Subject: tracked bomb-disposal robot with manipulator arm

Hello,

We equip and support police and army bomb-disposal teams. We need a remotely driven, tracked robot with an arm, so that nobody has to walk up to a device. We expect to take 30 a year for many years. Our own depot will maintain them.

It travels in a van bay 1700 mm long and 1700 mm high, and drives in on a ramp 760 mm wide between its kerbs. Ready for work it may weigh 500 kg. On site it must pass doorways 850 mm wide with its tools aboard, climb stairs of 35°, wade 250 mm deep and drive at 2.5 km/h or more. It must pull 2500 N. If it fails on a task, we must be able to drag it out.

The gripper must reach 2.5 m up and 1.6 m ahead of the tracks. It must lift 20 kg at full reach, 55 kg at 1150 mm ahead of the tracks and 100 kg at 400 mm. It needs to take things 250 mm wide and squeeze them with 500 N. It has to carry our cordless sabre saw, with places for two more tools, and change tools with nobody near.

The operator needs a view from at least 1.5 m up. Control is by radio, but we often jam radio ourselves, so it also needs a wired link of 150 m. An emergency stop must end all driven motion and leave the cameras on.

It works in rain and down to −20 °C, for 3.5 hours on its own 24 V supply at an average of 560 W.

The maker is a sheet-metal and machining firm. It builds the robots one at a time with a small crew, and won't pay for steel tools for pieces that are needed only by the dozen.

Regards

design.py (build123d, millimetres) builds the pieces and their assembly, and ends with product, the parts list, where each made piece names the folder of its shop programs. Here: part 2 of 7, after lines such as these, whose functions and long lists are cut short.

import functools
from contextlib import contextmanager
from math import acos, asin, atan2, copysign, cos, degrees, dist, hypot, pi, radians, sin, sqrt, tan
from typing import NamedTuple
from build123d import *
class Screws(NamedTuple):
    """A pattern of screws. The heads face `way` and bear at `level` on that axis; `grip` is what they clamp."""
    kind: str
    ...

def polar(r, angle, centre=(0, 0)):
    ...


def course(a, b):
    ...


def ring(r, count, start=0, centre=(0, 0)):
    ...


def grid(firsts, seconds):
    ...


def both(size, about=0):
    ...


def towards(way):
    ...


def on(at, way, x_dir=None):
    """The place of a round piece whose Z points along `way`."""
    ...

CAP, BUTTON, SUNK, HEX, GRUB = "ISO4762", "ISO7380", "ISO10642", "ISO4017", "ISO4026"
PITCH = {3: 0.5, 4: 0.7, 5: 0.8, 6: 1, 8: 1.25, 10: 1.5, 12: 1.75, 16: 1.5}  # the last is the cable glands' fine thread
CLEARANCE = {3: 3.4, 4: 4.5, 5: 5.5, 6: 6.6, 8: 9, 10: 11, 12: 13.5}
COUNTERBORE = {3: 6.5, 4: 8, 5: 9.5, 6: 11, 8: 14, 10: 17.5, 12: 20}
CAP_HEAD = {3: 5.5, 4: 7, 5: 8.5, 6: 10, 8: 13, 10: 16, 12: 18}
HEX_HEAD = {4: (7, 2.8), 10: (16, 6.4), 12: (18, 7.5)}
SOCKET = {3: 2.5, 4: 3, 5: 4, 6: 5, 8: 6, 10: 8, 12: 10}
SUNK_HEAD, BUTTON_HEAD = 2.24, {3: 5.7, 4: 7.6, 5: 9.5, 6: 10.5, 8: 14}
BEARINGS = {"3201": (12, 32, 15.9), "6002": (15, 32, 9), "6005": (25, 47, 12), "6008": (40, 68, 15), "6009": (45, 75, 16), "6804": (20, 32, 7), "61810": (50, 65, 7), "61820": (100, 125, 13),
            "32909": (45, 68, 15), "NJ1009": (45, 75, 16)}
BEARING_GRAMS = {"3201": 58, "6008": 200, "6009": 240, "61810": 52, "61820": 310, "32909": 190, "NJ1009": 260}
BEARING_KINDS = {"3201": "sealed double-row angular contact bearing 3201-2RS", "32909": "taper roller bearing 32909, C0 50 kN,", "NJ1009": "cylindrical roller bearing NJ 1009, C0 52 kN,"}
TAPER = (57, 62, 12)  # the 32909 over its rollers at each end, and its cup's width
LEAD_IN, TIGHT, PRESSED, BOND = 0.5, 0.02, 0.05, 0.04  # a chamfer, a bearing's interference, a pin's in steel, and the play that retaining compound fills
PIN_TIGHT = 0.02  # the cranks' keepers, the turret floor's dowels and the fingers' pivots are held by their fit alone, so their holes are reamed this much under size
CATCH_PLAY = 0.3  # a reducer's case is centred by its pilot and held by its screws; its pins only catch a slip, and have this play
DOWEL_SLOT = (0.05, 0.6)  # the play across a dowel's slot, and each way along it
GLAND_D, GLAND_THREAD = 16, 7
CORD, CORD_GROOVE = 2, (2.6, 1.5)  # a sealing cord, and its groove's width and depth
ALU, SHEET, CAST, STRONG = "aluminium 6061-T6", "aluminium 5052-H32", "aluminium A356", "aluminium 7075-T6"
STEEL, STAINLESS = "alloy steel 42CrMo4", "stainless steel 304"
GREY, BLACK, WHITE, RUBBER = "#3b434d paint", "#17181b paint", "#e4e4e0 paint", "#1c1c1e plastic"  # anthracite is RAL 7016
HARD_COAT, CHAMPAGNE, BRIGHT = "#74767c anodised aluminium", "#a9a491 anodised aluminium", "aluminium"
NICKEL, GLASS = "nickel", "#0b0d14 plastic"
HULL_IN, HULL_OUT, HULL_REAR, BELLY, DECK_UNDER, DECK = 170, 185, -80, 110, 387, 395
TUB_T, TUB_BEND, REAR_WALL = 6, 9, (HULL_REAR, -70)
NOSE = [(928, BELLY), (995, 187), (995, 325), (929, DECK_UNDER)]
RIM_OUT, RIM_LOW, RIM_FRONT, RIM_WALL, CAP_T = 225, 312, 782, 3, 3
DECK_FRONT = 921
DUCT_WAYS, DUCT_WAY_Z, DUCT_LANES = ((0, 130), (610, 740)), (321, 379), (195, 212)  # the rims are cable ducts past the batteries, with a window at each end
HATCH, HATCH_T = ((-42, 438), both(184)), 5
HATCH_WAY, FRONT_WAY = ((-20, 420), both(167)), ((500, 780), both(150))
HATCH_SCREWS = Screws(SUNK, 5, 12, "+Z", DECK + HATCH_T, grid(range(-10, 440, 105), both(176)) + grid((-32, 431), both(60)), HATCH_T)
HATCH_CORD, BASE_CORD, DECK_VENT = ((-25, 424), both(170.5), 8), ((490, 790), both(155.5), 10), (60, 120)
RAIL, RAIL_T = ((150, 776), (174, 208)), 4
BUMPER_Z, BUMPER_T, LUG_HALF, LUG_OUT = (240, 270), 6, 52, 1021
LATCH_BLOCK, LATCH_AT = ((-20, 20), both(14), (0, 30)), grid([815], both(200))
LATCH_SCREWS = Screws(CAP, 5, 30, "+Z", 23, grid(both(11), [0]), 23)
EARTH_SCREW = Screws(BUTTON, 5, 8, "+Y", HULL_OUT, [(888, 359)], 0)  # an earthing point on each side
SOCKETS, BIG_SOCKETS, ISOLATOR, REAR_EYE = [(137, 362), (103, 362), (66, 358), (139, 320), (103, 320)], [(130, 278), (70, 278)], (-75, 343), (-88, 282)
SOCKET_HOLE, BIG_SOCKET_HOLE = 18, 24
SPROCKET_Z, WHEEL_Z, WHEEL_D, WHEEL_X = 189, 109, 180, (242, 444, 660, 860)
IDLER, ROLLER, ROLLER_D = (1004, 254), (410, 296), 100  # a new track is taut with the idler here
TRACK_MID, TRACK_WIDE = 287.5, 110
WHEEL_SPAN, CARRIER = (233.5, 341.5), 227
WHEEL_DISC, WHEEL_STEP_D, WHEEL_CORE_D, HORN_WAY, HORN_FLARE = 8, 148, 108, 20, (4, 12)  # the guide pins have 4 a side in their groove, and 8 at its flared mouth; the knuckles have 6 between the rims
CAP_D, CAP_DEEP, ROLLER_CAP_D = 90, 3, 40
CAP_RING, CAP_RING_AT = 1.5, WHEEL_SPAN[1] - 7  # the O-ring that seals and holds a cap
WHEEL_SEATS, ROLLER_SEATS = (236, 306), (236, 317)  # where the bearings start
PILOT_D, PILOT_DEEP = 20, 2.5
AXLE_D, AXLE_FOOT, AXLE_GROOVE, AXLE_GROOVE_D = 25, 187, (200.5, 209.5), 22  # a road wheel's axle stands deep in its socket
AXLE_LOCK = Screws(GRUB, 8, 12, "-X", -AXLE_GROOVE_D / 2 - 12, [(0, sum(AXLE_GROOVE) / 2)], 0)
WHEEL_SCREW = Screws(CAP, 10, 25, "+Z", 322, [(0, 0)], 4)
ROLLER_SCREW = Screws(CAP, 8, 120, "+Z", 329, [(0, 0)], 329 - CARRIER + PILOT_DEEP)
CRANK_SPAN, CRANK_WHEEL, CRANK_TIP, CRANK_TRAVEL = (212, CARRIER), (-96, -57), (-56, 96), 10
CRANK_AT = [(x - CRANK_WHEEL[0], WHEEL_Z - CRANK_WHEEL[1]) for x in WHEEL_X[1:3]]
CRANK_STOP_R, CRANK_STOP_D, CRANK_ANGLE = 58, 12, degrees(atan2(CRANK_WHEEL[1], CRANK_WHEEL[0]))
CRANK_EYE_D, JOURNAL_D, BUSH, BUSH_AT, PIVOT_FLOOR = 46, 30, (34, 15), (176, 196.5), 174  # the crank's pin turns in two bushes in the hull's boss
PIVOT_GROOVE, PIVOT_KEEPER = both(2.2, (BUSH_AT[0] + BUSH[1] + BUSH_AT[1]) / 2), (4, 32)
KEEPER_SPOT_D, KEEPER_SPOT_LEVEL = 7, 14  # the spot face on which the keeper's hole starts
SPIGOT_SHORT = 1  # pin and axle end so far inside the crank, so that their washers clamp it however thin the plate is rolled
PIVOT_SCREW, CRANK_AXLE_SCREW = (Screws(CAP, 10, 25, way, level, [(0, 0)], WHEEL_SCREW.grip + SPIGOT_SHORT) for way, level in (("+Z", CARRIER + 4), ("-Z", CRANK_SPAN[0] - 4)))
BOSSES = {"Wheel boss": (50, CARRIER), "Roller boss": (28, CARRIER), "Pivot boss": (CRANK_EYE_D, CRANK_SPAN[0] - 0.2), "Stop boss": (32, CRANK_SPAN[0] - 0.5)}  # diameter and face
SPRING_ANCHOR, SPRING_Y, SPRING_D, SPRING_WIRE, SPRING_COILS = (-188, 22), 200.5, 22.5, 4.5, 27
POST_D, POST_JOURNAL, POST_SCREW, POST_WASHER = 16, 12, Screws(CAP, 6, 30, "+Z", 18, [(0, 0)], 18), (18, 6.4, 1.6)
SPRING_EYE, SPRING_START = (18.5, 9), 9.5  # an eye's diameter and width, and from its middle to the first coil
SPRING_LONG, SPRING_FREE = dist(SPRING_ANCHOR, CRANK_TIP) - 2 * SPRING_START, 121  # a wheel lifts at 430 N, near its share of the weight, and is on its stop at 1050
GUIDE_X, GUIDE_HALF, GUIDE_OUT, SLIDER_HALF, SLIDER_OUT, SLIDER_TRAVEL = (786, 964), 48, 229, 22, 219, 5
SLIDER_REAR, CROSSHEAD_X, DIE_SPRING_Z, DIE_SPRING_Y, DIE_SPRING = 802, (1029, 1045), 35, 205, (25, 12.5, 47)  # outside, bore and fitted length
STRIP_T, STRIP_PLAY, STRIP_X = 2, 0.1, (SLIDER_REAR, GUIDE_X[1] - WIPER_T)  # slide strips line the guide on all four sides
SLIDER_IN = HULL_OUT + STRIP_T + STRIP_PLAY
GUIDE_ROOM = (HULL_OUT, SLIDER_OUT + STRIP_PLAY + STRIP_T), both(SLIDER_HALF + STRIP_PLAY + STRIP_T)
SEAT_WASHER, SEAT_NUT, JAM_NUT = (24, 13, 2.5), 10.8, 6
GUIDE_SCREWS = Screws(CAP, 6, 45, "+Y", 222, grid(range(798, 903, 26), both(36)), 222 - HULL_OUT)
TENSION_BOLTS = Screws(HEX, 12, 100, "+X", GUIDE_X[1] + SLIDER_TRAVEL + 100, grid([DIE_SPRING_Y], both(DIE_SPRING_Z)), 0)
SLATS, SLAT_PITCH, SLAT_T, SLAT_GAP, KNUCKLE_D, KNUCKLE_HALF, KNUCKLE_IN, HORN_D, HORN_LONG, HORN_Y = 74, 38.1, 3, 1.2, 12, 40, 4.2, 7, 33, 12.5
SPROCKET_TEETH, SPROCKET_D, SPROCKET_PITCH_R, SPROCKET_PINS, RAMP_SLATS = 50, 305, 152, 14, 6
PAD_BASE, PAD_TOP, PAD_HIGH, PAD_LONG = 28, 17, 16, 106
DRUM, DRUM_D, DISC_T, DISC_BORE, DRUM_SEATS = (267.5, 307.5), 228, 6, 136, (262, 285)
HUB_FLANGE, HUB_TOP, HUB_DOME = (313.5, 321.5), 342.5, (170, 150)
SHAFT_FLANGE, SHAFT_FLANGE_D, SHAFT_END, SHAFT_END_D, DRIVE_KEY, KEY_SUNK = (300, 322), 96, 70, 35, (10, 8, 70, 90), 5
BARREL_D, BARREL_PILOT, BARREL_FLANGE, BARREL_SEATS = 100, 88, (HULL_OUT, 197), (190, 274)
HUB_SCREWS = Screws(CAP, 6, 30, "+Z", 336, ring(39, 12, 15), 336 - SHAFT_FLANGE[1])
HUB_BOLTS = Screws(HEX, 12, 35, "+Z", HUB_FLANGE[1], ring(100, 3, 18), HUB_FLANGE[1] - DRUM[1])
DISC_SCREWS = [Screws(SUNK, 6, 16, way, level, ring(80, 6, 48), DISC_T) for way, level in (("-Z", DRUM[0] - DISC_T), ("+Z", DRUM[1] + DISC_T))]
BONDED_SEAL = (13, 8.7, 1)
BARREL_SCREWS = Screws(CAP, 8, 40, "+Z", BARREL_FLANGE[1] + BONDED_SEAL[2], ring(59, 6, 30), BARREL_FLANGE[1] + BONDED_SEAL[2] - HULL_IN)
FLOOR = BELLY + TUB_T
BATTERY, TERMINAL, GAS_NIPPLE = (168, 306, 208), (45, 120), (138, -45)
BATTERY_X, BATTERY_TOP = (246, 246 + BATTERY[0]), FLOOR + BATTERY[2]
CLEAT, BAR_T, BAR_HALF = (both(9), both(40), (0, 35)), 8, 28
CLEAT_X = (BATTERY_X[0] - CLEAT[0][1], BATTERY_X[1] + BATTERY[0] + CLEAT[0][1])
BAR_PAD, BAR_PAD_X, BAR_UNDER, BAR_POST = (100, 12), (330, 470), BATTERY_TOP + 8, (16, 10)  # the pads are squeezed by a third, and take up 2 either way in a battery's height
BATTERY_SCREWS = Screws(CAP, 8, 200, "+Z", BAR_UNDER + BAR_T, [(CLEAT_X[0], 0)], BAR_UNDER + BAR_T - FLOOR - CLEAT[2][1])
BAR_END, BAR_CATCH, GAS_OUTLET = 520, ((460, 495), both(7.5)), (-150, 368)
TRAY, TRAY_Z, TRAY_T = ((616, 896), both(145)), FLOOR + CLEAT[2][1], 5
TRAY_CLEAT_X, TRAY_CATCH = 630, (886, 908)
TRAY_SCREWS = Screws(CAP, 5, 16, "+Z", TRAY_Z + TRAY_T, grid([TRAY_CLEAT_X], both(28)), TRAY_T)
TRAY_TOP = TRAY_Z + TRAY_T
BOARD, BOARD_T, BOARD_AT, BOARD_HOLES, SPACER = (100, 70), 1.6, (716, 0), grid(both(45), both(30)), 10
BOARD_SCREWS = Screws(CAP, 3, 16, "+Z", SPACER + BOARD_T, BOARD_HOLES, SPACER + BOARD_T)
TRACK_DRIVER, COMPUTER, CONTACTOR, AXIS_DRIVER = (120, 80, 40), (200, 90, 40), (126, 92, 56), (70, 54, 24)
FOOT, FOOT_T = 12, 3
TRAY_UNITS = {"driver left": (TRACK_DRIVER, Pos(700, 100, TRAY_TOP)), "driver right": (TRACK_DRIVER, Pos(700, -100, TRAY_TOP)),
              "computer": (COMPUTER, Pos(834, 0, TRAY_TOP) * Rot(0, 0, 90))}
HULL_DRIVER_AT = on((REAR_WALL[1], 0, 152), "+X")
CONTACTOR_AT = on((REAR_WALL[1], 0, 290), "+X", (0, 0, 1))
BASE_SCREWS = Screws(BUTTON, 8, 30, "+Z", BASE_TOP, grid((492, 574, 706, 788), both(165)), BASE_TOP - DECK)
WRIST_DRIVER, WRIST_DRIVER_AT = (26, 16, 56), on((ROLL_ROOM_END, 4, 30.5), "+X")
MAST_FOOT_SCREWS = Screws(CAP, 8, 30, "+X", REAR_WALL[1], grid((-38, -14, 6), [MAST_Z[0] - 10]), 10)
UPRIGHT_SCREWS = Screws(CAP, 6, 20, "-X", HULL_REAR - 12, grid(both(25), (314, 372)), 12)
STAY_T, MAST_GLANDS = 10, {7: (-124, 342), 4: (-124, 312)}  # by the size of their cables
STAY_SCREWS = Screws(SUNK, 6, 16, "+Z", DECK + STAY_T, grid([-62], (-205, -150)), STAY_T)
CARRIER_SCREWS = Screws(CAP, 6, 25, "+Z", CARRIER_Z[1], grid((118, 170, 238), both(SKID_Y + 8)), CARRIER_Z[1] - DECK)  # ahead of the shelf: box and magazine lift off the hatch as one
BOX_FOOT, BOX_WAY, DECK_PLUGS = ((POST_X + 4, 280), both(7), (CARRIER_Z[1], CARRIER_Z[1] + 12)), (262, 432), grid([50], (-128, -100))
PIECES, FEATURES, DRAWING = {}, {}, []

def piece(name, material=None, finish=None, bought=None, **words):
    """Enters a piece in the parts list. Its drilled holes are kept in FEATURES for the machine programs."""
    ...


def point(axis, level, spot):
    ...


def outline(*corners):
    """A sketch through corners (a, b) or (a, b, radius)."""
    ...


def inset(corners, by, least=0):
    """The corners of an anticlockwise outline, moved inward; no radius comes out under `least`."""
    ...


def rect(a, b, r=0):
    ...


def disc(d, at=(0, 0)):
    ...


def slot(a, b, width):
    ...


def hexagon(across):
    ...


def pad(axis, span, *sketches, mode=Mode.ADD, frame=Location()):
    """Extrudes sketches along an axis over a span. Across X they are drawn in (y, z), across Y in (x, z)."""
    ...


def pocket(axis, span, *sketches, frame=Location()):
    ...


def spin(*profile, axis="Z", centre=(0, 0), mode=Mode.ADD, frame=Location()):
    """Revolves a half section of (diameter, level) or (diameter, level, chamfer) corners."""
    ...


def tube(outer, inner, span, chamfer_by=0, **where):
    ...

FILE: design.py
def drill(way, level, spots, d, depth, frame=Location(), **words):
    """Holes that go in from the side `way`. Words: tap (thread size) with tap_depth, countersink, counterbore (diameter, height above the level), ream."""
    job, mouth = DRAWING[-1], [(d / 2, 0)]
    job["undrilled"] = job["undrilled"] or BuildPart._get_context().part
    if "countersink" in words:
        mouth = [(words["countersink"] / 2, 0), (d / 2, (d - words["countersink"]) / 2)]
    if "counterbore" in words:
        wide, high = words["counterbore"]
        mouth = [(wide / 2, high), (wide / 2, 0), *mouth]
    if "tap" in words:
        r, wide = words["tap"] / 2, words.get("countersink", 0) / 2
        mouth = [*([(wide, 0), (r, r - wide)] if wide else [(r, 0)]), (r, -words["tap_depth"]), (d / 2, -words["tap_depth"])]
    side = [*mouth, (d / 2, -depth)] if words.get("tap_depth") != depth else mouth[:-1]
    tool = Solid.revolve(Face(Wire.make_polygon([(r, 0, z) for r, z in [(0, mouth[0][1]), *side, (0, -depth)]])), 360, Axis.Z)
    places = [frame * on(point(way[-1], level, spot), way) for spot in spots]
    add([place * tool for place in places], mode=Mode.SUBTRACT)
    job["holes"] += [dict(at=tuple(p.position), along=tuple(-Plane(p).z_dir), d=d, depth=depth, **words) for p in places]


def thread(way, level, spots, d, depth, through=False, frame=Location(), **words):
    drill(way, level, spots, round(d - PITCH[d], 1), depth + (0 if through else 2 * PITCH[d]), frame, tap=d, tap_depth=depth, **words)


def clear(s, sunk=0, skip=0, depth=None):
    """Clearance holes for a pattern; `sunk` counterbores the heads, `skip` passes over a piece that lies under them."""
    words = {"counterbore": (COUNTERBORE[s.d], sunk)} if sunk else {"countersink": SUNK_HEAD * s.d} if s.kind == SUNK and not skip else {}
    drill(s.way, s.level - skip * sum(towards(s.way)), s.spots, CLEARANCE[s.d], depth or s.grip - skip, s.frame, **words)


def tap(s, through=0, **words):
    """The tapped holes of a pattern: blind, or through a wall of the given thickness."""
    depth = through or s.length - s.grip + 1.5 * PITCH[s.d]
    thread(s.way, s.level - s.grip * sum(towards(s.way)), s.spots, s.d, depth, bool(through), s.frame, **words)


def ream(pins, facing, through=0):
    """The dowels' holes in the piece whose face looks toward the side `facing`, "+" or "-"."""
    drill(facing + pins.axis, pins.level, pins.spots, pins.d, through or pins.length / 2 + 1, pins.frame, ream=True)


def dowel_slot(pins):
    """The ends and the width of the slot for the second of two dowels; it points at the first."""
    (first, second), (across_play, along_play) = pins.spots, DOWEL_SLOT
    return *(polar(by, course(first, second), second) for by in both(along_play)), pins.d + across_play


def hole_and_slot(pins, facing, through=0):
    """As ream, for two dowels whose holes can't be reamed through both pieces: a hole locates the piece, and a slot clocks it."""
    ream(pins._replace(spots=pins.spots[:1]), facing, through)
    floor = pins.level - (through or pins.length / 2 + 1) * sum(towards(facing + pins.axis))
    pocket(pins.axis, (pins.level, floor), slot(*dowel_slot(pins)), frame=pins.frame)


def catch_holes(pins, facing):
    """Drilled holes for the pins that stand round a pilot."""
    drill(facing + pins.axis, pins.level, pins.spots, pins.d + CATCH_PLAY, pins.length / 2 + 1, pins.frame)


def heads(way, level, spots, d, frame=Location()):
    """The heads of a bought unit's own screws, with their sockets."""
    for place in (frame * on(point(way[-1], level, at), way) for at in spots):
        spin((0, -1), (d, -1), (d, 0.4 * d, 0.12 * d), (0, 0.4 * d), frame=place)
        pocket("Z", (0.15 * d, 0.4 * d), hexagon(0.45 * d), frame=place)


def cord_groove(line, level):
    """A groove in an underside; `line` is its middle, as the sizes of a rectangle."""
    (wide, deep), (a, b, r) = CORD_GROOVE, line
    rims = [rect((a[0] - by, a[1] + by), (b[0] - by, b[1] + by), r + by) for by in (wide / 2, -wide / 2)]
    pocket("Z", (level, level + deep), rims[0] - rims[1])


def cord(line, level):
    """The cord at its free size: it stands out of the groove by as much as it is squeezed."""
    path = Pos(0, 0, level + CORD_GROOVE[1] - CORD / 2) * rect(*line).outer_wire()
    with BuildPart() as part:
        sweep(Plane(path @ 0, z_dir=path % 0) * disc(CORD), path)
    return part.part


def keyed(d, key_width, reach):
    """The section of a shaft with its key, or of a bore with its keyway, toward +X."""
    return disc(d) + rect((0, reach), both(key_width / 2))


def involute(module, teeth, inside=False):
    """A spur gear of 20 degrees with a tooth on +X; or the hollow of a ring gear, with a gap there."""
    pitch_r, edges = module * teeth / 2, []
    backlash, under, over = (-0.12, 0.8, 1.25) if inside else (0.12, 1.25, 1)
    base, root, tip = pitch_r * cos(radians(20)), pitch_r - under * module, pitch_r + over * module
    roll = lambda r: tan(acos(min(base / r, 1))) - acos(min(base / r, 1))
    half = lambda r: degrees((pi * module / 2 - backlash) / (2 * pitch_r) + roll(pitch_r) - roll(r))
    low = max(base, root)
    for k in range(teeth):
        at = lambda r, side, step=0: polar(r, 360 * (k + step) / teeth + side * half(r))
        radii = (low, (low + tip) / 2, tip)
        edges += [Edge.make_three_point_arc(*(at(r, side) for r in radii)) for side in (-1, 1)]
        edges += [Edge.make_line(at(root, side), at(low, side)) for side in (-1, 1) if low > root]
        edges += [Edge.make_three_point_arc(at(tip, -1), at(tip, 0), at(tip, 1)), Edge.make_three_point_arc(at(root, 1), at(root, 0, 0.5), at(root, -1, 1))]
    return Face(Wire(edges))


def notched(d, notch, count, start=0):
    return disc(d) - [Rot(0, 0, start + 360 * k / count) * notch for k in range(count)]


def bent(line, thickness, radius):
    """The section of a bent sheet: `line` is its anticlockwise outer face."""
    outer = [line[0], *((*p, radius + thickness) for p in line[1:-1]), line[-1]]
    shifted = lambda p, a, b: tuple(Vector(p) + Vector(a[1] - b[1], b[0] - a[0]).normalized() * thickness)[:2]
    inner = [shifted(line[0], *line[:2]), *inset(outer, thickness)[1:-1], shifted(line[-1], *line[-2:])]
    return outline(*outer, *inner[::-1])


# ======== Standard parts ========
@functools.cache
def screw_piece(kind, d, length):
    title = {CAP: "Cap screw", BUTTON: "Button screw", SUNK: "Countersunk screw", HEX: "Hexagon bolt", GRUB: "Set screw"}[kind]

    @piece(f"{title} M{d}x{length}", bought=f"{kind} M{d}x{length}", finish="stainless steel")
    def make():
        lead = min(0.12 * d, 0.6)
        shank, top = [(0, -length), (d, -length, lead)], {CAP: d, BUTTON: 0.55 * d}.get(kind, 0)
        with BuildPart() as part:
            if kind == CAP:
                spin(*shank, (d, 0), (CAP_HEAD[d], 0), (CAP_HEAD[d], top, d / 12), (0, top))
            elif kind == BUTTON:
                spin(*shank, (d, 0), (BUTTON_HEAD[d], 0), (BUTTON_HEAD[d], 0.2 * top), (0.8 * BUTTON_HEAD[d], 0.65 * top), (0.85 * d, top), (0, top))
            elif kind == SUNK:
                spin(*shank, (d, (1 - SUNK_HEAD) * d / 2), (SUNK_HEAD * d, 0), (0, 0))
            else:
                spin(*shank, (d, 0), (0, 0))
            if kind == HEX:
                pad("Z", (0, HEX_HEAD[d][1]), hexagon(HEX_HEAD[d][0]))
            else:
                pocket("Z", (top - d * (0.55 if kind == CAP else 0.35), top), hexagon(SOCKET[d] * {CAP: 1, GRUB: 2 / 3}.get(kind, 0.8)))
        return part.part
    return make


def make_screw(kind, d, length):
    return screw_piece(kind, d, length)()


@functools.cache
def bearing_piece(number, which):
    bore, outside, width = BEARINGS[number]
    listed, kind = number not in BEARING_GRAMS, BEARING_KINDS.get(number, f"sealed ball bearing {number}-2RS")
    share = 0.6 if "taper" in kind else 0.3  # of the mass, in the inner ring; a cone carries its rollers
    words = {} if listed else dict(finish="steel", grams=round(BEARING_GRAMS[number] * (share if which == "inner" else 1 - share)))

    @piece(f"Bearing {number} {which} ring", bought=f"BEARING {number}" if listed else f"{kind} {bore} x {outside} x {width}", **words)
    def make():
        race, (small, large, cup) = round(bore + (0.37 if "roller" in kind else 0.32) * (outside - bore), 1), TAPER
        with BuildPart() as part:
            if "cylindrical" in kind:  # the inner ring's rib lies at z = 0, and the rollers stay in the outer ring
                play, rib = 0.1 * (which == "outer"), (race + 4, 3)
                rim = bore if which == "inner" else outside
                spin((rim, 0), (rib[0] + play, 0), (rib[0] + play, rib[1] + play), (race + play, rib[1] + play), (race + play, width), (rim, width))
            elif "taper" not in kind:
                tube(*((race, bore) if which == "inner" else (outside, race + 0.1)), (0, width))
            elif which == "inner":
                spin((bore, 0), (small, 0), (large, width), (bore, width))
            else:
                spin((small + 0.1, 0), (outside, 0), (outside, cup), (small + 0.1 + (large - small) * cup / width, cup))
        return part.part
    return make


def make_bearing(number, which):
    return bearing_piece(number, which)()


@functools.cache
def dowel_piece(d, length):
    @piece(f"Dowel {d}x{length}", bought=f"ISO2338 {d}x{length}")
    def make():
        with BuildPart() as part:
            tube(d, 0, (0, length), d / 10)
        return part.part
    return make


def make_dowel(d, length):
    return dowel_piece(d, length)()


# ======== Hull ========
def feet(size, frame=Location(), length=8):
    return Screws(CAP, 4, length, "+Z", FOOT_T, grid(both((size[0] + FOOT) / 2), [0]), FOOT_T, frame)


def boxed_unit(size, fins=0):
    """A bought case on two feet, with its keyed sockets on top."""
    long, wide, high = size
    with BuildPart() as part:
        pad("Z", (0, FOOT_T), rect(both(long / 2 + FOOT), both(wide / 2), 3))
        pad("Z", (FOOT_T, high - 6), rect(both(long / 2), both(wide / 2), 3))
        pad("Z", (high - 6, high), *(rect(both(5, x), both(wide / 3), 1) for x in both(long / 2 - 9)),
            *(rect(both(1, (k - (fins - 1) / 2) * 7), both(wide / 2 - 3)) for k in range(fins)))
        clear(feet(size))
    return part.part


def moved(spots, by):
    return [(a + by[0], b + by[1]) for a, b in spots]


def boss_places():
    return {"Wheel boss": [(WHEEL_X[0], WHEEL_Z), (WHEEL_X[3], WHEEL_Z)], "Roller boss": [ROLLER], "Pivot boss": CRANK_AT,
            "Stop boss": [polar(CRANK_STOP_R, CRANK_ANGLE, at) for at in CRANK_AT]}


def hull_side(side):
    """Both are cut alike, and tapped from outside."""
    span, out = (side * HULL_IN, side * HULL_OUT), "+Y" if side > 0 else "-Y"
    with BuildPart() as part:
        lobes = [corner for x, z in boss_places()["Wheel boss"] for corner in ((x - 50, BELLY, 10), (x - 30, z - 38, 20), (x + 30, z - 38, 20), (x + 50, BELLY, 10))]
        pad("Y", span, outline((HULL_REAR, BELLY), *lobes, *((*p, TUB_BEND + TUB_T) for p in NOSE[:-1]), NOSE[-1], (HULL_REAR, DECK_UNDER)))
        pocket("Y", span, disc(BARREL_PILOT + 0.6, (0, SPROCKET_Z)), *(disc(BOSSES[name][0] - 6, at) for name, spots in boss_places().items() for at in spots))
        pocket("Y", span, *(rect(way, DUCT_WAY_Z, 10) for way in DUCT_WAYS))
        drill(out, span[1], moved(BARREL_SCREWS.spots, (0, SPROCKET_Z)), CLEARANCE[8], HULL_OUT - HULL_IN)
        thread(out, span[1], moved(GUIDE_SCREWS.spots, (0, IDLER[1])) + moved(CRANK_AT, SPRING_ANCHOR), 6, 10)  # blind, since they lie under water when it wades
        tap(EARTH_SCREW if side > 0 else flipped(EARTH_SCREW))
    return part.part


@piece("Left hull side", SHEET, GREY)
def make_left_hull_side():
    return hull_side(1)


@piece("Right hull side", SHEET, GREY)
def make_right_hull_side():
    return hull_side(-1)


@piece("Hull tub", SHEET, GREY)
def make_hull_tub():
    with BuildPart() as part:
        pad("Y", both(HULL_IN), bent(tub_line(), TUB_T, TUB_BEND))
    return part.part


def tub_line():
    return [(HULL_REAR, BELLY), *NOSE]


@piece("Rear wall", SHEET, GREY)
def make_rear_wall():
    thick = REAR_WALL[1] - REAR_WALL[0]
    with BuildPart() as part:
        pad("X", REAR_WALL, rect(both(HULL_IN), (FLOOR, DECK_UNDER)))
        drill("-X", HULL_REAR, [*SOCKETS, REAR_EYE, GAS_OUTLET], SOCKET_HOLE, thick)
        thread("-X", HULL_REAR, MAST_GLANDS.values(), GLAND_D, thick, True)
        drill("-X", HULL_REAR, [*BIG_SOCKETS, ISOLATOR], BIG_SOCKET_HOLE, thick)
        tap(UPRIGHT_SCREWS, thick)
        clear(MAST_FOOT_SCREWS)
        tap(feet(CONTACTOR, CONTACTOR_AT))
        tap(feet(AXIS_DRIVER, HULL_DRIVER_AT))
    return part.part


@piece("Deck", SHEET, GREY)
def make_deck():
    thick = DECK - DECK_UNDER
    with BuildPart() as part:
        pad("Z", (DECK_UNDER, DECK), outline((HULL_REAR, -RIM_OUT, 4), (DECK_FRONT - 20, -RIM_OUT, 10), (DECK_FRONT + 8, -HULL_OUT), (DECK_FRONT + 8, HULL_OUT), (DECK_FRONT - 20, RIM_OUT, 10), (HULL_REAR, RIM_OUT, 4)))
        pocket("Z", (DECK_UNDER, DECK), rect(*HATCH_WAY, 6), rect(*FRONT_WAY, 10))
        for screws in (HATCH_SCREWS, BASE_SCREWS, STAY_SCREWS, CARRIER_SCREWS, *(LATCH_SCREWS._replace(frame=Pos(*at, DECK)) for at in LATCH_AT)):
            tap(screws, thick)
    return part.part


def rim_section():
    (y0, y1), (z0, z1) = both((RIM_OUT - HULL_OUT) / 2), both((DECK_UNDER - RIM_LOW) / 2)
    return [(y0, z0), (y1, z0), (y1, z1), (y0, z1), (y0, z1 - RIM_WALL), (y1 - RIM_WALL, z1 - RIM_WALL), (y1 - RIM_WALL, z0 + RIM_WALL), (y0, z0 + RIM_WALL)]


@piece("Hull rim", "aluminium 6063-T6", GREY)
def make_hull_rim():
    """A channel, welded tight all round, that widens the hull under the deck and leads the cables past the batteries."""
    with BuildPart() as part:
        pad("X", (HULL_REAR + CAP_T, RIM_FRONT), outline(*rim_section()))
    return part.part


@piece("Rim cap", SHEET, GREY)
def make_rim_cap():
    with BuildPart() as part:
        pad("X", (0, CAP_T), rect(both((RIM_OUT - HULL_OUT) / 2), both((DECK_UNDER - RIM_LOW) / 2)))
    return part.part


@piece("Side rail", SHEET, GREY)
def make_side_rail():
    with BuildPart() as part:
        pad("Y", (0, RAIL_T), rect(*RAIL, 3) - [disc(BOSSES["Pivot boss"][0] + 10, at) for at in CRANK_AT])
        drill("+Y", RAIL_T, moved(CRANK_AT, SPRING_ANCHOR), CLEARANCE[6], RAIL_T)
    return part.part


@piece("Bumper", ALU, GREY)
def make_bumper():
    front = NOSE[1][0]
    with BuildPart() as part:
        half = [(front, HULL_OUT - 8), (front + BUMPER_T, HULL_OUT - 8), (front + BUMPER_T, LUG_HALF + 14, 9), (LUG_OUT, LUG_HALF - 8, 6)]
        pad("Z", BUMPER_Z, outline(*half, *((p[0], -p[1], *p[2:]) for p in half[::-1])))
    return part.part


def boss(name, *hollow):
    """Turns a stub that is welded into the hull's side; `hollow` is the blind bore in its face."""
    d, face = BOSSES[name]
    spin((0, HULL_IN), (d - 6.2, HULL_IN, 1), (d - 6.2, HULL_OUT), (d, HULL_OUT), (d, face, 1), *hollow, (0, hollow[-1][1] if hollow else face))


@piece("Wheel boss", ALU, GREY)
def make_wheel_boss():
    with BuildPart() as part:
        boss("Wheel boss")
        drill("+Z", CARRIER, [(0, 0)], AXLE_D, CARRIER - AXLE_FOOT + 1, ream=True)
        thread("-X", -BOSSES["Wheel boss"][0] / 2, AXLE_LOCK.spots, AXLE_LOCK.d, (BOSSES["Wheel boss"][0] - AXLE_D) / 2 + 4)
    return part.part


@piece("Roller boss", ALU, GREY)
def make_roller_boss():
    floor = CARRIER - PILOT_DEEP - 0.5
    with BuildPart() as part:
        boss("Roller boss", (PILOT_D, CARRIER, LEAD_IN), (PILOT_D, floor))
        thread("+Z", floor, ROLLER_SCREW.spots, ROLLER_SCREW.d, ROLLER_SCREW.length - ROLLER_SCREW.grip + 2)
    return part.part


@piece("Pivot boss", ALU, GREY)
def make_pivot_boss():
    """The seat of its bushes is bored once it is welded on."""
    d, face = BOSSES["Pivot boss"]
    with BuildPart() as part:
        boss("Pivot boss", (BUSH[0], face, LEAD_IN), (BUSH[0], PIVOT_FLOOR))
        drill("+Y", KEEPER_SPOT_LEVEL, [(JOURNAL_D / 2, sum(PIVOT_GROOVE) / 2)], PIVOT_KEEPER[0] - PIN_TIGHT, d, ream=True, counterbore=(KEEPER_SPOT_D, d / 2 - KEEPER_SPOT_LEVEL))
    return part.part


@piece("Stop boss", ALU, GREY)
def make_stop_boss():
    """Holds the bell crank's stop pin close up to the crank."""
    face = BOSSES["Stop boss"][1]
    with BuildPart() as part:
        boss("Stop boss")
        drill("+Z", face, [(0, 0)], CRANK_STOP_D, face - HULL_OUT, ream=True)
    return part.part


@piece("Hatch cord", bought="endless sealing cord 2 x 1566, EPDM", finish=RUBBER, material="rubber EPDM")
def make_hatch_cord():
    return cord(HATCH_CORD, DECK)


@piece("Base cord", bought="endless sealing cord 2 x 1205, EPDM", finish=RUBBER, material="rubber EPDM")
def make_base_cord():
    return cord(BASE_CORD, DECK)


@piece("Hatch", SHEET, GREY)
def make_hatch():
    with BuildPart() as part:
        pad("Z", (DECK, DECK + HATCH_T), rect(*HATCH, 8))
        cord_groove(HATCH_CORD, DECK)
        clear(HATCH_SCREWS)
        drill("+Z", DECK + HATCH_T, [DECK_VENT], SOCKET_HOLE, HATCH_T)
        drill("+Z", DECK + HATCH_T, DECK_PLUGS, 8, HATCH_T)
    return part.part


@piece("Latch block", ALU, BLACK)
def make_latch_block():
    """Takes the front accessories."""
    with BuildPart() as part:
        pad("Z", LATCH_BLOCK[2], rect(*LATCH_BLOCK[:2], 2))
        clear(LATCH_SCREWS, sunk=7)
        drill("-Y", LATCH_BLOCK[1][0], [(0, 20)], 6, 2 * LATCH_BLOCK[1][1])
    return part.part


@piece("Floor cleat", ALU, GREY)
def make_floor_cleat():
    """Two locate the batteries and one carries the electronics."""
    with BuildPart() as part:
        pad("Z", CLEAT[2], rect(*CLEAT[:2]))
        thread("+Z", CLEAT[2][1], [(0, 0)], 8, 16)
        thread("+Z", CLEAT[2][1], grid([0], both(28)), 5, 13)
    return part.part


@piece("Tray catch", ALU, GREY)
def make_tray_catch():
    """The tray's front edge slides into it, so the electronics come out through the hatch with the turret in place."""
    with BuildPart() as part:
        pad("Z", (FLOOR, TRAY_TOP + 8), rect(TRAY_CATCH, CLEAT[1]))
        pocket("Y", CLEAT[1], rect((TRAY_CATCH[0], TRAY[0][1] + 2), (TRAY_Z, TRAY_TOP + 0.6)))
    return part.part


@piece("Battery", bought="heated LiFePO4 battery 12.8 V 120 Ah, for two in series, 300 A for 10 s, with 15 kg of steel ballast, 306 x 168 x 208, M6 terminals with insulating caps, central vent nipple, two folding handles", finish="#8b8f94 plastic", grams=28000)
def make_battery():
    """Its plus pole is the one toward +Y."""
    with BuildPart() as part:
        pad("Z", (0, BATTERY[2]), rect((0, BATTERY[0]), both(BATTERY[1] / 2), 6))
        pad("Z", (BATTERY[2], BATTERY[2] + 8), disc(6, GAS_NIPPLE), *(disc(18, at) for at in grid([TERMINAL[0]], both(TERMINAL[1]))))
        pad("Z", (BATTERY[2], BATTERY[2] + 6), *(rect(both(52, BATTERY[0] / 2), both(18, y), 8) - rect(both(44, BATTERY[0] / 2), both(10, y), 4) for y in both(80)))  # folding handles
    return part.part

@piece("Battery bar", SHEET, BRIGHT)
def make_battery_bar():
    """Its front end hooks under the catch, and its one screw draws it down on the post."""
    with BuildPart() as part:
        pad("Z", (BAR_UNDER, BATTERY_SCREWS.level), rect((CLEAT_X[0] - 12, BAR_END), both(BAR_HALF), 5))
        clear(BATTERY_SCREWS, depth=BAR_T)
    return part.part


@piece("Bar post", "aluminium 6063-T6", BRIGHT)
def make_bar_post():
    """Takes the screw's preload, so that the batteries feel only the pads."""
    with BuildPart() as part:
        tube(*BAR_POST, (FLOOR + CLEAT[2][1], BAR_UNDER))
    return part.part


@piece("Bar pad", bought="self-adhesive cellular rubber pad 100 x 50 x 12", finish=RUBBER, material="foam")
def make_bar_pad():
    """Presses a battery down with about 600 N; it is drawn at its free thickness."""
    with BuildPart() as part:
        pad("Z", (BAR_UNDER - BAR_PAD[1], BAR_UNDER), rect(both(BAR_PAD[0] / 2), both(BAR_HALF - 3)))
    return part.part


@piece("Bar catch", SHEET, GREY)
def make_bar_catch():
    (back, front), low = BAR_CATCH[0], BATTERY_SCREWS.level
    with BuildPart() as part:
        pad("Y", BAR_CATCH[1], outline((back, low + 4), (back + 10, low), (front, low), (front, DECK_UNDER), (back, DECK_UNDER)))
    return part.part


@piece("Battery pad", bought="self-adhesive foam block 300 x 100 x 17", finish=RUBBER, material="foam")
def make_battery_pad():
    with BuildPart() as part:
        pad("Y", (BATTERY[1] / 2, HULL_IN), rect(both(150, BATTERY_X[1]), (190, 290)))
    return part.part


@piece("Electronics tray", SHEET, BRIGHT)
def make_electronics_tray():
    with BuildPart() as part:
        pad("Z", (TRAY_Z, TRAY_TOP), rect(*TRAY, 8))
        clear(TRAY_SCREWS)
        for size, frame in TRAY_UNITS.values():
            tap(feet(size, frame), TRAY_T)
        tap(BOARD_SCREWS._replace(frame=Pos(*BOARD_AT, TRAY_TOP)), TRAY_T)
    return part.part


@piece("Track driver", bought="four-quadrant motor controller 24 V 80 A, 160 A peak, CAN, with brake output", finish="#23262b paint", grams=650)
def make_track_driver():
    return boxed_unit(TRACK_DRIVER, 11)


@piece("Computer", bought="rugged computer 24 V 40 W with CAN, network switch and video encoder", finish=BRIGHT, grams=1200)
def make_computer():
    return boxed_unit(COMPUTER, 22)


@piece("Power box", bought="two sealed contactors 250 A in series, coils 24 V 3 W, with mirror contacts, 200 A main fuse, fused outlets and a junction for CAN and network", finish=RUBBER, grams=1300)
def make_power_box():
    return boxed_unit(CONTACTOR)


@piece("Axis driver", bought="two-channel servo controller 24 V 25 A, 50 A peak, CAN, with brake outputs, encoder inputs and loop-through terminals", finish="#23262b paint", grams=190)
def make_axis_driver():
    return boxed_unit(AXIS_DRIVER, 5)


@piece("Turret hub", bought="network switch and video encoder 24 V 8 W with audio amplifier, encoder inputs, 12 V outlets and two 24 V loop-throughs, for controls and for a camera head's motors", finish=BRIGHT, grams=160)
def make_turret_hub():
    return boxed_unit(AXIS_DRIVER)


@piece("Forearm hub", bought="network switch and video encoder 24 V 6 W with an encoder input, fused 12 V and 24 V outlets and a separate 24 V way for a camera head's motors", finish=BRIGHT, grams=150)
def make_forearm_hub():
    return boxed_unit(AXIS_DRIVER)


@piece("Wrist driver", bought="two-channel servo controller 24 V 8 A, CAN, with brake output and encoder inputs", finish="#23262b paint", grams=55)
def make_wrist_driver():
    return boxed_unit(WRIST_DRIVER)


@piece("Safety board", "FR4", "green")
def make_safety_board():
    """Two channels watch the link and the stop button, and each holds one contactor in."""
    with BuildPart() as part:
        pad("Z", (0, BOARD_T), rect(both(BOARD[0] / 2), both(BOARD[1] / 2)))
        drill("+Z", BOARD_T, BOARD_HOLES, 3.2, BOARD_T)
    return part.part


@piece("Board spacer", bought="nylon spacer 6 x 3.2 x 10", finish="white plastic", material="PA6")
def make_board_spacer():
    with BuildPart() as part:
        tube(6, 3.2, (0, SPACER))
    return part.part


def panel_part(hole, wall, *front):
    """A fitting that is pushed into its hole from outside; `front` is what stands out."""
    with BuildPart() as part:
        spin((0, -wall), (hole, -wall, LEAD_IN), (hole, 0), *front)
    return part.part


def socket_flange():
    pad("Z", (0, 3), rect(both(14), both(14), 2.5))
    heads("+Z", 3, grid(both(11), both(11)), 4.5)


@piece("Socket", bought="sealed circular socket, shell 12, with square flange and cap", finish="#55583f paint", grams=35)
def make_socket():
    with BuildPart() as part:
        add(panel_part(SOCKET_HOLE, 16, (19, 0), (19, 9), (23, 9), (23, 20, 1.5), (0, 20)))
        socket_flange()
    return part.part


@piece("Power socket", bought="sealed power socket 24 V 40 A with cap", finish=RUBBER, grams=90)
def make_power_socket():
    return panel_part(BIG_SOCKET_HOLE, 24, (42, 0), (42, 5), (34, 5), (34, 12), (38, 12), (38, 24, 2), (0, 24))


@piece("Isolator", bought="battery isolator switch 24 V 250 A", finish="#b3201a plastic", grams=220)
def make_isolator():
    with BuildPart() as part:
        spin((0, -34), (BIG_SOCKET_HOLE, -34, LEAD_IN), (BIG_SOCKET_HOLE, 0), (52, 0), (52, 6, 1), (36, 6), (34, 16), (0, 16))
        pad("Z", (16, 30), slot((-16, 0), (16, 0), 10))
    return part.part


@piece("Fixed camera", bought="sealed colour camera 12 V 2 W with LED ring", finish=GLASS, grams=70)
def make_fixed_camera():
    return panel_part(SOCKET_HOLE, 14, (34, 0), (34, 6, 1), (26, 6), (22, 2), (0, 4))


@piece("Vent plug", bought="breathing plug with a membrane, IP67, for an 18 hole", finish=RUBBER, grams=10)
def make_vent_plug():
    return panel_part(SOCKET_HOLE, 14, (24, 0), (24, 4), (22, 4), (22, 12, 1), (0, 12))


@piece("Gas outlet", bought="battery vent outlet with flame arrester, water trap and two 6 mm hose barbs, for an 18 hole", finish=RUBBER, grams=25)
def make_gas_outlet():
    """The batteries' gas goes out here by hose, above the wading depth, and never into the hull."""
    return panel_part(SOCKET_HOLE, 20, (24, 0), (24, 4), (20, 4), (20, 14, 1), (0, 14))


def stud(d, at, down):
    return [{"male": True, "d": d, "pitch": PITCH[d], "from": list(at), "to": [*at[:2], at[2] - down]}]


@functools.cache
def gland_piece(cable_d):
    """A gland is screwed into its wall on an O-ring, and closes on one cable."""
    @piece(f"Gland {cable_d}", bought=f"cable gland M16 x 1.5, IP68, with O-ring and an insert for one {cable_d} mm cable", finish=NICKEL, grams=25, threads=stud(GLAND_D, (0, 0, 0), GLAND_THREAD))
    def make():
        with BuildPart() as part:
            spin((cable_d, -GLAND_THREAD), (GLAND_D, -GLAND_THREAD, LEAD_IN), (GLAND_D, 0), (19, 0), (19, 14, 2), (cable_d, 14))
            pad("Z", (0, 4), hexagon(20) - disc(GLAND_D))
        return part.part
    return make


def make_gland(cable_d):
    return gland_piece(cable_d)()


# ======== Running gear ========
def wheel(d, step_d, core_d, bearing, seats, cap_d, bore):
    """A twin-disc wheel with a groove for the track's horns."""
    (inner, outer), seat, wide = WHEEL_SPAN, BEARINGS[bearing][1] - TIGHT, BEARINGS[bearing][2]
    (left, right), (flare, deep) = both(HORN_WAY, TRACK_MID), HORN_FLARE
    with BuildPart() as part:
        spin((seat, inner, LEAD_IN), (d, inner, 1), (d, inner + WHEEL_DISC), (step_d, inner + WHEEL_DISC), (step_d, left - flare), (step_d - 2 * deep, left), (core_d, left),
             (core_d, right), (step_d - 2 * deep, right), (step_d, right + flare), (step_d, outer - WHEEL_DISC), (d, outer - WHEEL_DISC), (d, outer, 1), (cap_d, outer), (cap_d, outer - CAP_DEEP),
             (seat, outer - CAP_DEEP, LEAD_IN), (seat, seats[1]), (bore, seats[1]), (bore, seats[0] + wide), (seat, seats[0] + wide))
    return part.part


@piece("Road wheel", ALU, HARD_COAT)
def make_road_wheel():
    return wheel(WHEEL_D, WHEEL_STEP_D, WHEEL_CORE_D, "6005", WHEEL_SEATS, CAP_D, 40)


@piece("Return roller", ALU, HARD_COAT)
def make_return_roller():
    return wheel(ROLLER_D, 64, 32, "6002", ROLLER_SEATS, ROLLER_CAP_D, 23)


def wheel_cap(d, bearing):
    """A press-in cap; its collar grips in the bearing's seat, and carries an O-ring."""
    outer, seat = WHEEL_SPAN[1], BEARINGS[bearing][1]
    (low, high), root = both(1, CAP_RING_AT), seat - 2.3
    with BuildPart() as part:
        spin((0, outer), (d - 0.3, outer, LEAD_IN), (d - 0.3, outer - CAP_DEEP), (seat + 0.06, outer - CAP_DEEP), (seat + 0.06, high), (root, high), (root, low), (seat + 0.06, low),
             (seat + 0.06, outer - 11, 0.8), (seat - 7, outer - 11), (seat - 7, outer - CAP_DEEP), (0, outer - CAP_DEEP))
    return part.part


@piece("Wheel cap", "acetal (POM)", RUBBER)
def make_wheel_cap():
    return wheel_cap(CAP_D, "6005")


@piece("Roller cap", "acetal (POM)", RUBBER)
def make_roller_cap():
    return wheel_cap(ROLLER_CAP_D, "6002")


def cap_ring(bore):
    with BuildPart() as part:
        revolve(Plane.XZ * disc(CAP_RING, ((bore + CAP_RING) / 2, 0)), Axis.Z)
    return part.part


@piece("Wheel cap ring", bought="ORING 44x1.5")
def make_wheel_cap_ring():
    return cap_ring(44)


@piece("Roller cap ring", bought="ORING 29x1.5")
def make_roller_cap_ring():
    return cap_ring(29)


def wheel_axle(*foot):
    """Turns a solid stub axle on its `foot`."""
    (d, _, wide), start = BEARINGS["6005"], WHEEL_SEATS[0]
    spin((0, foot[0][1]), *foot, (36, CARRIER), (36, CARRIER + 5, LEAD_IN), (31, CARRIER + 5), (31, start), (d, start), (d, WHEEL_SEATS[1] + wide, LEAD_IN), (0, WHEEL_SEATS[1] + wide))
    tap(WHEEL_SCREW)


@piece("Wheel axle", STEEL, NICKEL)
def make_wheel_axle():
    """Slides into its socket, and a set screw in its groove keeps it there; so a wheel comes off with its cap on."""
    d, (low, high) = AXLE_D - 0.02, AXLE_GROOVE
    with BuildPart() as part:
        wheel_axle((d, AXLE_FOOT, 1), (d, low), (AXLE_GROOVE_D, low), (AXLE_GROOVE_D, high), (d, high), (d, CARRIER))
    return part.part


@piece("Crank axle", STEEL, NICKEL)
def make_crank_axle():
    with BuildPart() as part:
        wheel_axle((AXLE_D + PRESSED, CRANK_SPAN[0] + SPIGOT_SHORT, LEAD_IN), (AXLE_D + PRESSED, CARRIER))
        tap(CRANK_AXLE_SCREW)
    return part.part


@piece("Roller axle", "stainless steel 303", "stainless steel")
def make_roller_axle():
    """Hollow."""
    (d, _, wide), bore, start = BEARINGS["6002"], CLEARANCE[ROLLER_SCREW.d], ROLLER_SEATS[0]
    with BuildPart() as part:
        spin((bore, CARRIER - PILOT_DEEP), (PILOT_D - 0.04, CARRIER - PILOT_DEEP, LEAD_IN), (PILOT_D - 0.04, CARRIER), (26, CARRIER), (26, CARRIER + 5), (20, CARRIER + 5), (20, start),
             (d, start), (d, ROLLER_SEATS[1] + wide, LEAD_IN), (bore, ROLLER_SEATS[1] + wide))
    return part.part


@piece("Wheel washer", bought="heavy washer DIN 6340 10.5 x 28 x 4", finish="zinc steel", grams=17)
def make_wheel_washer():
    with BuildPart() as part:
        tube(28, 10.5, (-WHEEL_SCREW.grip, 0))
    return part.part


@piece("Roller washer", bought="heavy washer 8.4 x 19 x 3", finish="zinc steel", grams=5)
def make_roller_washer():
    with BuildPart() as part:
        tube(19, 8.4, (ROLLER_SCREW.level - 3, ROLLER_SCREW.level))
    return part.part


@piece("Bell crank", "structural steel S355", "#45473f paint")
def make_bell_crank():
    """Carries a sprung wheel. It is alike on both faces, so it serves on either side."""
    half = (CRANK_SPAN[1] - CRANK_SPAN[0]) / 2
    stops = [polar(CRANK_STOP_R, CRANK_ANGLE + turn) for turn in (0.25, CRANK_TRAVEL - 0.25)]
    with BuildPart() as part:
        pad("Y", both(half), disc(CRANK_EYE_D) + disc(CRANK_EYE_D, CRANK_WHEEL) + slot((0, 0), CRANK_TIP, 22) + slot((0, 0), CRANK_WHEEL, 36) + slot(*stops, 34))
        fillet([e for e in part.edges().filter_by(Axis.Y) if is_hollow(part.part, e)], 4.5)
        pocket("Y", both(half), slot(*stops, CRANK_STOP_D + 0.6))
        drill("+Y", half, [(0, 0), CRANK_WHEEL], AXLE_D, 2 * half, ream=True)
        thread("+Y", half, [CRANK_TIP], 6, 2 * half, True)
    return part.part


def is_hollow(solid, edge):
    """True of an inside corner that runs along Y."""
    middle = edge.center()
    return sum(solid.is_inside(middle + Vector(a, 0, b)) for a, b in ring(0.2, 24, 3)) > 13


@piece("Crank bush", bought="wrapped plain bush 30 x 34 x 15, PTFE lined", finish="bronze", grams=22)
def make_crank_bush():
    with BuildPart() as part:
        tube(BUSH[0] + TIGHT, JOURNAL_D, (0, BUSH[1]))
    return part.part


@piece("Crank pin", STEEL, NICKEL)
def make_crank_pin():
    """Pressed and screwed into the crank."""
    d, root, (low, high), end = JOURNAL_D - 0.05, JOURNAL_D - PIVOT_KEEPER[0] - 0.2, PIVOT_GROOVE, CARRIER - SPIGOT_SHORT
    with BuildPart() as part:
        spin((0, PIVOT_FLOOR + 1), (d, PIVOT_FLOOR + 1, 1), (d, low), (root, low), (root, high), (d, high), (d, CRANK_SPAN[0]), (AXLE_D + PRESSED, CRANK_SPAN[0]), (AXLE_D + PRESSED, end, LEAD_IN), (0, end))
        tap(PIVOT_SCREW)
    return part.part


@piece("Spring post", "stainless steel 303", "stainless steel")
def make_spring_post():
    """The spring's eye swivels on its journal."""
    collar, end = CRANK_SPAN[0] - SPRING_Y - SPRING_EYE[1] / 2 - 0.2, POST_SCREW.level - POST_WASHER[2]
    with BuildPart() as part:
        spin((CLEARANCE[6], 0), (POST_D, 0, LEAD_IN), (POST_D, collar), (POST_JOURNAL - 0.1, collar), (POST_JOURNAL - 0.1, end, 0.3), (CLEARANCE[6], end))
    return part.part


@piece("Post washer", bought="large washer ISO 7093 6.4 x 18 x 1.6", finish="stainless steel", grams=3)
def make_post_washer():
    with BuildPart() as part:
        tube(*POST_WASHER[:2], (POST_SCREW.level - POST_WASHER[2], POST_SCREW.level))
    return part.part


WHEEL_SPRING = f"extension spring {SPRING_WIRE} x {SPRING_D} x {SPRING_FREE} free, 32.6 N/mm, 1050 N, zinc flake, with two screw-in eyes of {POST_JOURNAL} bore"


@piece("Wheel spring", bought=WHEEL_SPRING, finish="zinc steel", material="spring steel", grams=238)
def make_wheel_spring():
    """It has no hooks: 22 coils work, and 2.5 at each end are screwed on to an eye. From 370 to 1000 N its wire bears 260 to 700 MPa, of a strength of 1700."""
    d, wide = SPRING_EYE
    crest, root, pitch = SPRING_D / 2, SPRING_D / 2 - 1.8, SPRING_LONG / SPRING_COILS
    coils = [Edge.make_three_point_arc((root, k * pitch), (crest, (k + 0.5) * pitch), (root, (k + 1) * pitch)) for k in range(SPRING_COILS)]
    back = Wire.make_polygon([(root, SPRING_LONG), (0, SPRING_LONG), (0, 0), (root, 0)], close=False)
    with BuildPart() as part:
        revolve(Plane.XZ * Face(Wire([*coils, *back.edges()])), Axis.Z)
        for end, eye in ((0, -SPRING_START), (SPRING_LONG, SPRING_LONG + SPRING_START)):
            pad("Y", both(wide / 2), disc(d, (0, eye)) + rect(both(6), sorted((end, eye))) - disc(POST_JOURNAL, (0, eye)))
    return part.part


@piece("Tensioner guide", ALU, GREY)
def make_tensioner_guide():
    with BuildPart() as part:
        pad("Y", (HULL_OUT, GUIDE_OUT), rect(GUIDE_X, both(GUIDE_HALF), 3))
        pocket("Y", GUIDE_ROOM[0], rect((SLIDER_REAR - 2 * SLIDER_TRAVEL - 1, GUIDE_X[1] + 20), GUIDE_ROOM[1], 8.5))
        clear(GUIDE_SCREWS, sunk=GUIDE_OUT - GUIDE_SCREWS.level)
    return part.part


def slide_strip(wide):
    with BuildPart() as part:
        pad("Z", (0, STRIP_T), rect(STRIP_X, both(wide / 2)))
    return part.part


@piece("Side strip", bought="slide strip 160 x 44 x 2, PTFE-faced bronze", finish="bronze", grams=110)
def make_side_strip():
    """The track pulls beside the springs, so the guide's walls bear twice its pull; at a friction of 0.1 the idler still gives and returns."""
    return slide_strip(2 * SLIDER_HALF)


@piece("Edge strip", bought="slide strip 160 x 32 x 2, PTFE-faced bronze", finish="bronze", grams=80)
def make_edge_strip():
    return slide_strip(SLIDER_OUT - HULL_OUT - STRIP_T)


@piece("Slider wiper", "rubber NBR", RUBBER)
def make_slider_wiper():
    """Keeps the track's mud out of the guide."""
    with BuildPart() as part:
        pad("X", (STRIP_X[1], GUIDE_X[1]), rect(*GUIDE_ROOM) - rect((SLIDER_IN + 0.2, SLIDER_OUT - 0.2), both(SLIDER_HALF - 0.2)))
    return part.part


@piece("Idler slider", ALU, HARD_COAT)
def make_idler_slider():
    back, front = CROSSHEAD_X
    with BuildPart() as part:
        half = [(SLIDER_REAR, SLIDER_HALF, 6), (back, SLIDER_HALF, 4.5), (back, GUIDE_HALF + 1), (front, GUIDE_HALF + 1, 2)]
        pad("Y", (SLIDER_IN, SLIDER_OUT), outline(*half, *((p[0], -p[1], *p[2:]) for p in half[::-1])))
        pad("Y", (SLIDER_OUT, CARRIER), disc(40, (IDLER[0], 0)))
        drill("+Y", CARRIER, [(IDLER[0], 0)], AXLE_D, CARRIER - SLIDER_IN, ream=True)
        thread("+X", front, [(sum(AXLE_GROOVE) / 2, 0)], AXLE_LOCK.d, front - IDLER[0] - AXLE_D / 2 + 4)
        thread("+X", front, TENSION_BOLTS.spots, TENSION_BOLTS.d, front - back, True)
    return part.part


@piece("Die spring", bought="die spring ISO 10243 red, 25 x 12.5 x 51 free, 187 N/mm", finish="#c8261e paint", grams=85)
def make_die_spring():
    """A pair presses the idler into the track with 1500 N, and with 3400 at the end of the recoil; reversing at rated torque takes 2800."""
    d, bore, long = DIE_SPRING
    with BuildPart() as part:
        spin((bore, 0), *((d - 6 * low, long * (k + part_way) / 7) for k in range(7) for low, part_way in ((0, 0), (0, 0.6), (1, 0.62), (1, 0.98))), (d, long), (bore, long))
    return part.part


@piece("Seat washer", bought="ISO7089 M12", finish="stainless steel")
def make_seat_washer():
    with BuildPart() as part:
        tube(*SEAT_WASHER[:2], (0, SEAT_WASHER[2]))
    return part.part


def tension_nut(high):
    with BuildPart() as part:
        pad("Z", (0, high), hexagon(HEX_HEAD[TENSION_BOLTS.d][0]) - disc(TENSION_BOLTS.d))
    return part.part


@piece("Seat nut", bought="ISO4032 M12", finish="stainless steel")
def make_seat_nut():
    return tension_nut(SEAT_NUT)


@piece("Jam nut", bought="ISO4035 M12", finish="stainless steel")
def make_jam_nut():
    return tension_nut(JAM_NUT)


# ======== Tracks ========
@functools.cache
def hinges():
    """The track's pins, one pitch apart and anticlockwise: round the sprocket, down to the ground, and taut over front wheel, idler and roller."""
    pins = [polar(SPROCKET_PITCH_R, 180 + 360 * (2 * k + 1 - SPROCKET_PINS) / SPROCKET_TEETH, (0, SPROCKET_Z)) for k in range(SPROCKET_PINS)]
    heading = degrees(asin((WHEEL_Z - WHEEL_D / 2 + KNUCKLE_IN - pins[-1][1]) / (RAMP_SLATS * SLAT_PITCH)))
    pins += [polar(k * SLAT_PITCH, heading, pins[-1]) for k in range(1, RAMP_SLATS + 1)]
    wheels = [((WHEEL_X[3], WHEEL_Z), WHEEL_D / 2 - KNUCKLE_IN), (IDLER, WHEEL_D / 2 - KNUCKLE_IN), (ROLLER, ROLLER_D / 2 - KNUCKLE_IN), (pins[0], 0)]
    while len(pins) < SLATS:
        tangents = [course(pins[-1], centre) - degrees(asin(r / dist(pins[-1], centre))) for centre, r in wheels]
        heading += min((tangent - heading + 1) % 360 - 1 for tangent in tangents)
        pins.append(polar(SLAT_PITCH, heading, pins[-1]))
    return pins


def slats():
    """Each slat's middle on the track's inner face, and its heading."""
    links = [(a, course(a, b)) for a, b in zip(hinges(), hinges()[1:] + hinges()[:1])]
    return [(polar(KNUCKLE_IN, heading - 90, polar(SLAT_PITCH / 2, heading, pin)), heading) for pin, heading in links]


@piece("Track", bought="slat-band chain ISO 4348, 38.1 pitch, cut to 110 wide, 74 links with guide pins", finish="#4c4a48 paint", material=STAINLESS, grams=12500)
def make_track():
    plates = [Pos(*at) * Rot(0, 0, heading) * rect(both((SLAT_PITCH - SLAT_GAP) / 2), (-SLAT_T, 0)) for at, heading in slats()]
    horns = [on((x, y, z), (-sin(radians(heading)), 0, cos(radians(heading))), (0, 1, 0)) for (x, z), heading in slats() for y in both(HORN_Y)]
    with BuildPart() as horn:
        spin((0, -1), (HORN_D, -1), (HORN_D, HORN_LONG - 7), (HORN_D / 2, HORN_LONG), (0, HORN_LONG))
    with BuildPart() as part:
        pad("Y", both(TRACK_WIDE / 2), *plates)
        pad("Y", both(KNUCKLE_HALF), *(disc(KNUCKLE_D, pin) for pin in hinges()))
        add([place * horn.part for place in horns])
    return part.part


@piece("Track pad", "rubber NR", "#2b2c2f plastic")
def make_track_pad():
    """Vulcanised on to its slat, which is blasted and primed, and lies in the mould."""
    with BuildPart() as part:
        loft([rect(both(PAD_BASE / 2), both(PAD_LONG / 2)), Pos(0, 0, PAD_HIGH) * rect(both(PAD_TOP / 2), both(PAD_LONG / 2 - 4))])
        pocket("X", both(PAD_BASE), *(outline((y - 6, PAD_HIGH), (y - 4, PAD_HIGH - 3), (y + 4, PAD_HIGH - 3), (y + 6, PAD_HIGH)) for y in both(18)))
    return part.part


@piece("Sprocket disc", STAINLESS, "#8d8c86 stainless steel")
def make_sprocket_disc():
    with BuildPart() as part:
        pad("Z", (0, DISC_T), notched(SPROCKET_D, disc(15, (SPROCKET_PITCH_R + 1.3, 0)), SPROCKET_TEETH) - disc(DISC_BORE + 0.3))
        drill("+Z", DISC_T, ring(100, 6, 18), CLEARANCE[12], DISC_T)
        clear(DISC_SCREWS[1]._replace(level=DISC_T))
    return part.part


@piece("Sprocket drum", ALU, HARD_COAT)
def make_sprocket_drum():
    """Two sealed bearings centre it on the barrel; it runs free on them when the three hub bolts are out, for towing."""
    (a, b), seat, rib = DRUM, BEARINGS["61820"][1] - TIGHT, (DRUM_SEATS[0] + BEARINGS["61820"][2], DRUM_SEATS[1])
    with BuildPart() as part:
        spin((seat, a - DISC_T, LEAD_IN), (DISC_BORE, a - DISC_T, LEAD_IN), (DISC_BORE, a), (DRUM_D, a, 1), (DRUM_D, b, 1), (DISC_BORE, b), (DISC_BORE, b + DISC_T - 0.5, LEAD_IN),
             (seat, b + DISC_T - 0.5, LEAD_IN), (seat, rib[1]), (119, rib[1]), (119, rib[0]), (seat, rib[0]))
        for screws in (HUB_BOLTS, *DISC_SCREWS):
            tap(screws)
    return part.part


@piece("Hub cover", ALU, "#8e979b anodised aluminium")
def make_hub_cover():
    under, over = HUB_FLANGE
    with BuildPart() as part:
        spin((0, SHAFT_FLANGE[1]), (SHAFT_FLANGE_D, SHAFT_FLANGE[1]), (SHAFT_FLANGE_D, under, LEAD_IN), (DRUM_D, under), (DRUM_D, over, 1.5), (HUB_DOME[0], over), (HUB_DOME[0], HUB_TOP - 10), (HUB_DOME[1], HUB_TOP), (0, HUB_TOP))
        clear(HUB_SCREWS, sunk=HUB_TOP - HUB_SCREWS.level)
        clear(HUB_BOLTS, depth=over - under)
    return part.part


@piece("Drive shaft", STEEL, "blackened steel")
def make_drive_shaft():
    (a, b), collar, (wide, high, long, start) = SHAFT_FLANGE, BARREL_SEATS[1] + BEARINGS["6009"][2], DRIVE_KEY
    clip = BARREL_SEATS[0] - 1.85
    with BuildPart() as part:
        spin((0, SHAFT_END), (SHAFT_END_D - 0.03, SHAFT_END, 1), (SHAFT_END_D - 0.03, 182), (45, 182, 1), (45, clip), (42.5, clip), (42.5, BARREL_SEATS[0]), (45, BARREL_SEATS[0]),
             (45, collar), (54, collar), (54, a), (SHAFT_FLANGE_D - 0.05, a, LEAD_IN), (SHAFT_FLANGE_D - 0.05, b, 1), (0, b))
        pocket("X", (SHAFT_END_D / 2 - KEY_SUNK, SHAFT_END_D), slot((0, start + wide / 2), (0, start + long - wide / 2), wide - TIGHT))  # keyway DIN 6885
        tap(HUB_SCREWS, b - a)
    return part.part


@piece("Drive key", bought="parallel key DIN 6885 A 10 x 8 x 70", finish="steel", grams=43)
def make_drive_key():
    wide, high, long, start = DRIVE_KEY
    with BuildPart() as part:
        pad("X", (SHAFT_END_D / 2 - KEY_SUNK, SHAFT_END_D / 2 - KEY_SUNK + high), slot((0, start + wide / 2), (0, start + long - wide / 2), wide))
    return part.part


@piece("Drive circlip", bought="circlip DIN 471 45 x 1.75", finish="blackened steel", material="spring steel", grams=8, flexible=True)
def make_drive_circlip():
    with BuildPart() as part:
        pad("Z", (BARREL_SEATS[0] - 1.75, BARREL_SEATS[0]), disc(52) - disc(42.5) - rect((0, 30), both(3)))
    return part.part


@piece("Drive seal", bought="rotary lip seal 54 x 75 x 8", finish=RUBBER, material="rubber NBR", grams=25)
def make_drive_seal():
    start = BARREL_SEATS[1] + BEARINGS["6009"][2]
    with BuildPart() as part:
        spin((70, start), (75, start), (75, start + 8), (53.4, start + 8), (53.4, start + 5), (70, start + 5))  # the lip is drawn into the shaft
    return part.part


@piece("Bearing barrel", ALU, HARD_COAT)
def make_bearing_barrel():
    (a, b), seat, wide, end = BARREL_FLANGE, BEARINGS["6009"][1] - TIGHT, BEARINGS["6009"][2], SHAFT_FLANGE[0] - 2
    with BuildPart() as part:
        spin((seat, a - 8, LEAD_IN), (BARREL_PILOT - 0.06, a - 8, LEAD_IN), (BARREL_PILOT - 0.06, a), (138, a), (138, b, 1), (BARREL_D + 4.6, b), (BARREL_D + 4.6, DRUM_SEATS[0]), (BARREL_D, DRUM_SEATS[0]),
             (BARREL_D, end, 1), (seat, end, LEAD_IN), (seat, BARREL_SEATS[1]), (66, BARREL_SEATS[1]), (66, BARREL_SEATS[0] + wide), (seat, BARREL_SEATS[0] + wide))
        clear(BARREL_SCREWS, skip=BONDED_SEAL[2], depth=b - a)
    return part.part


@piece("Bonded seal", bought="bonded sealing washer M8, 8.7 x 13 x 1, stainless and NBR", finish="stainless steel", grams=0.5)
def make_bonded_seal():
    """Closes a barrel screw's hole, which lies under water when it wades."""
    with BuildPart() as part:
        tube(*BONDED_SEAL[:2], (BARREL_FLANGE[1], BARREL_SCREWS.level))
    return part.part
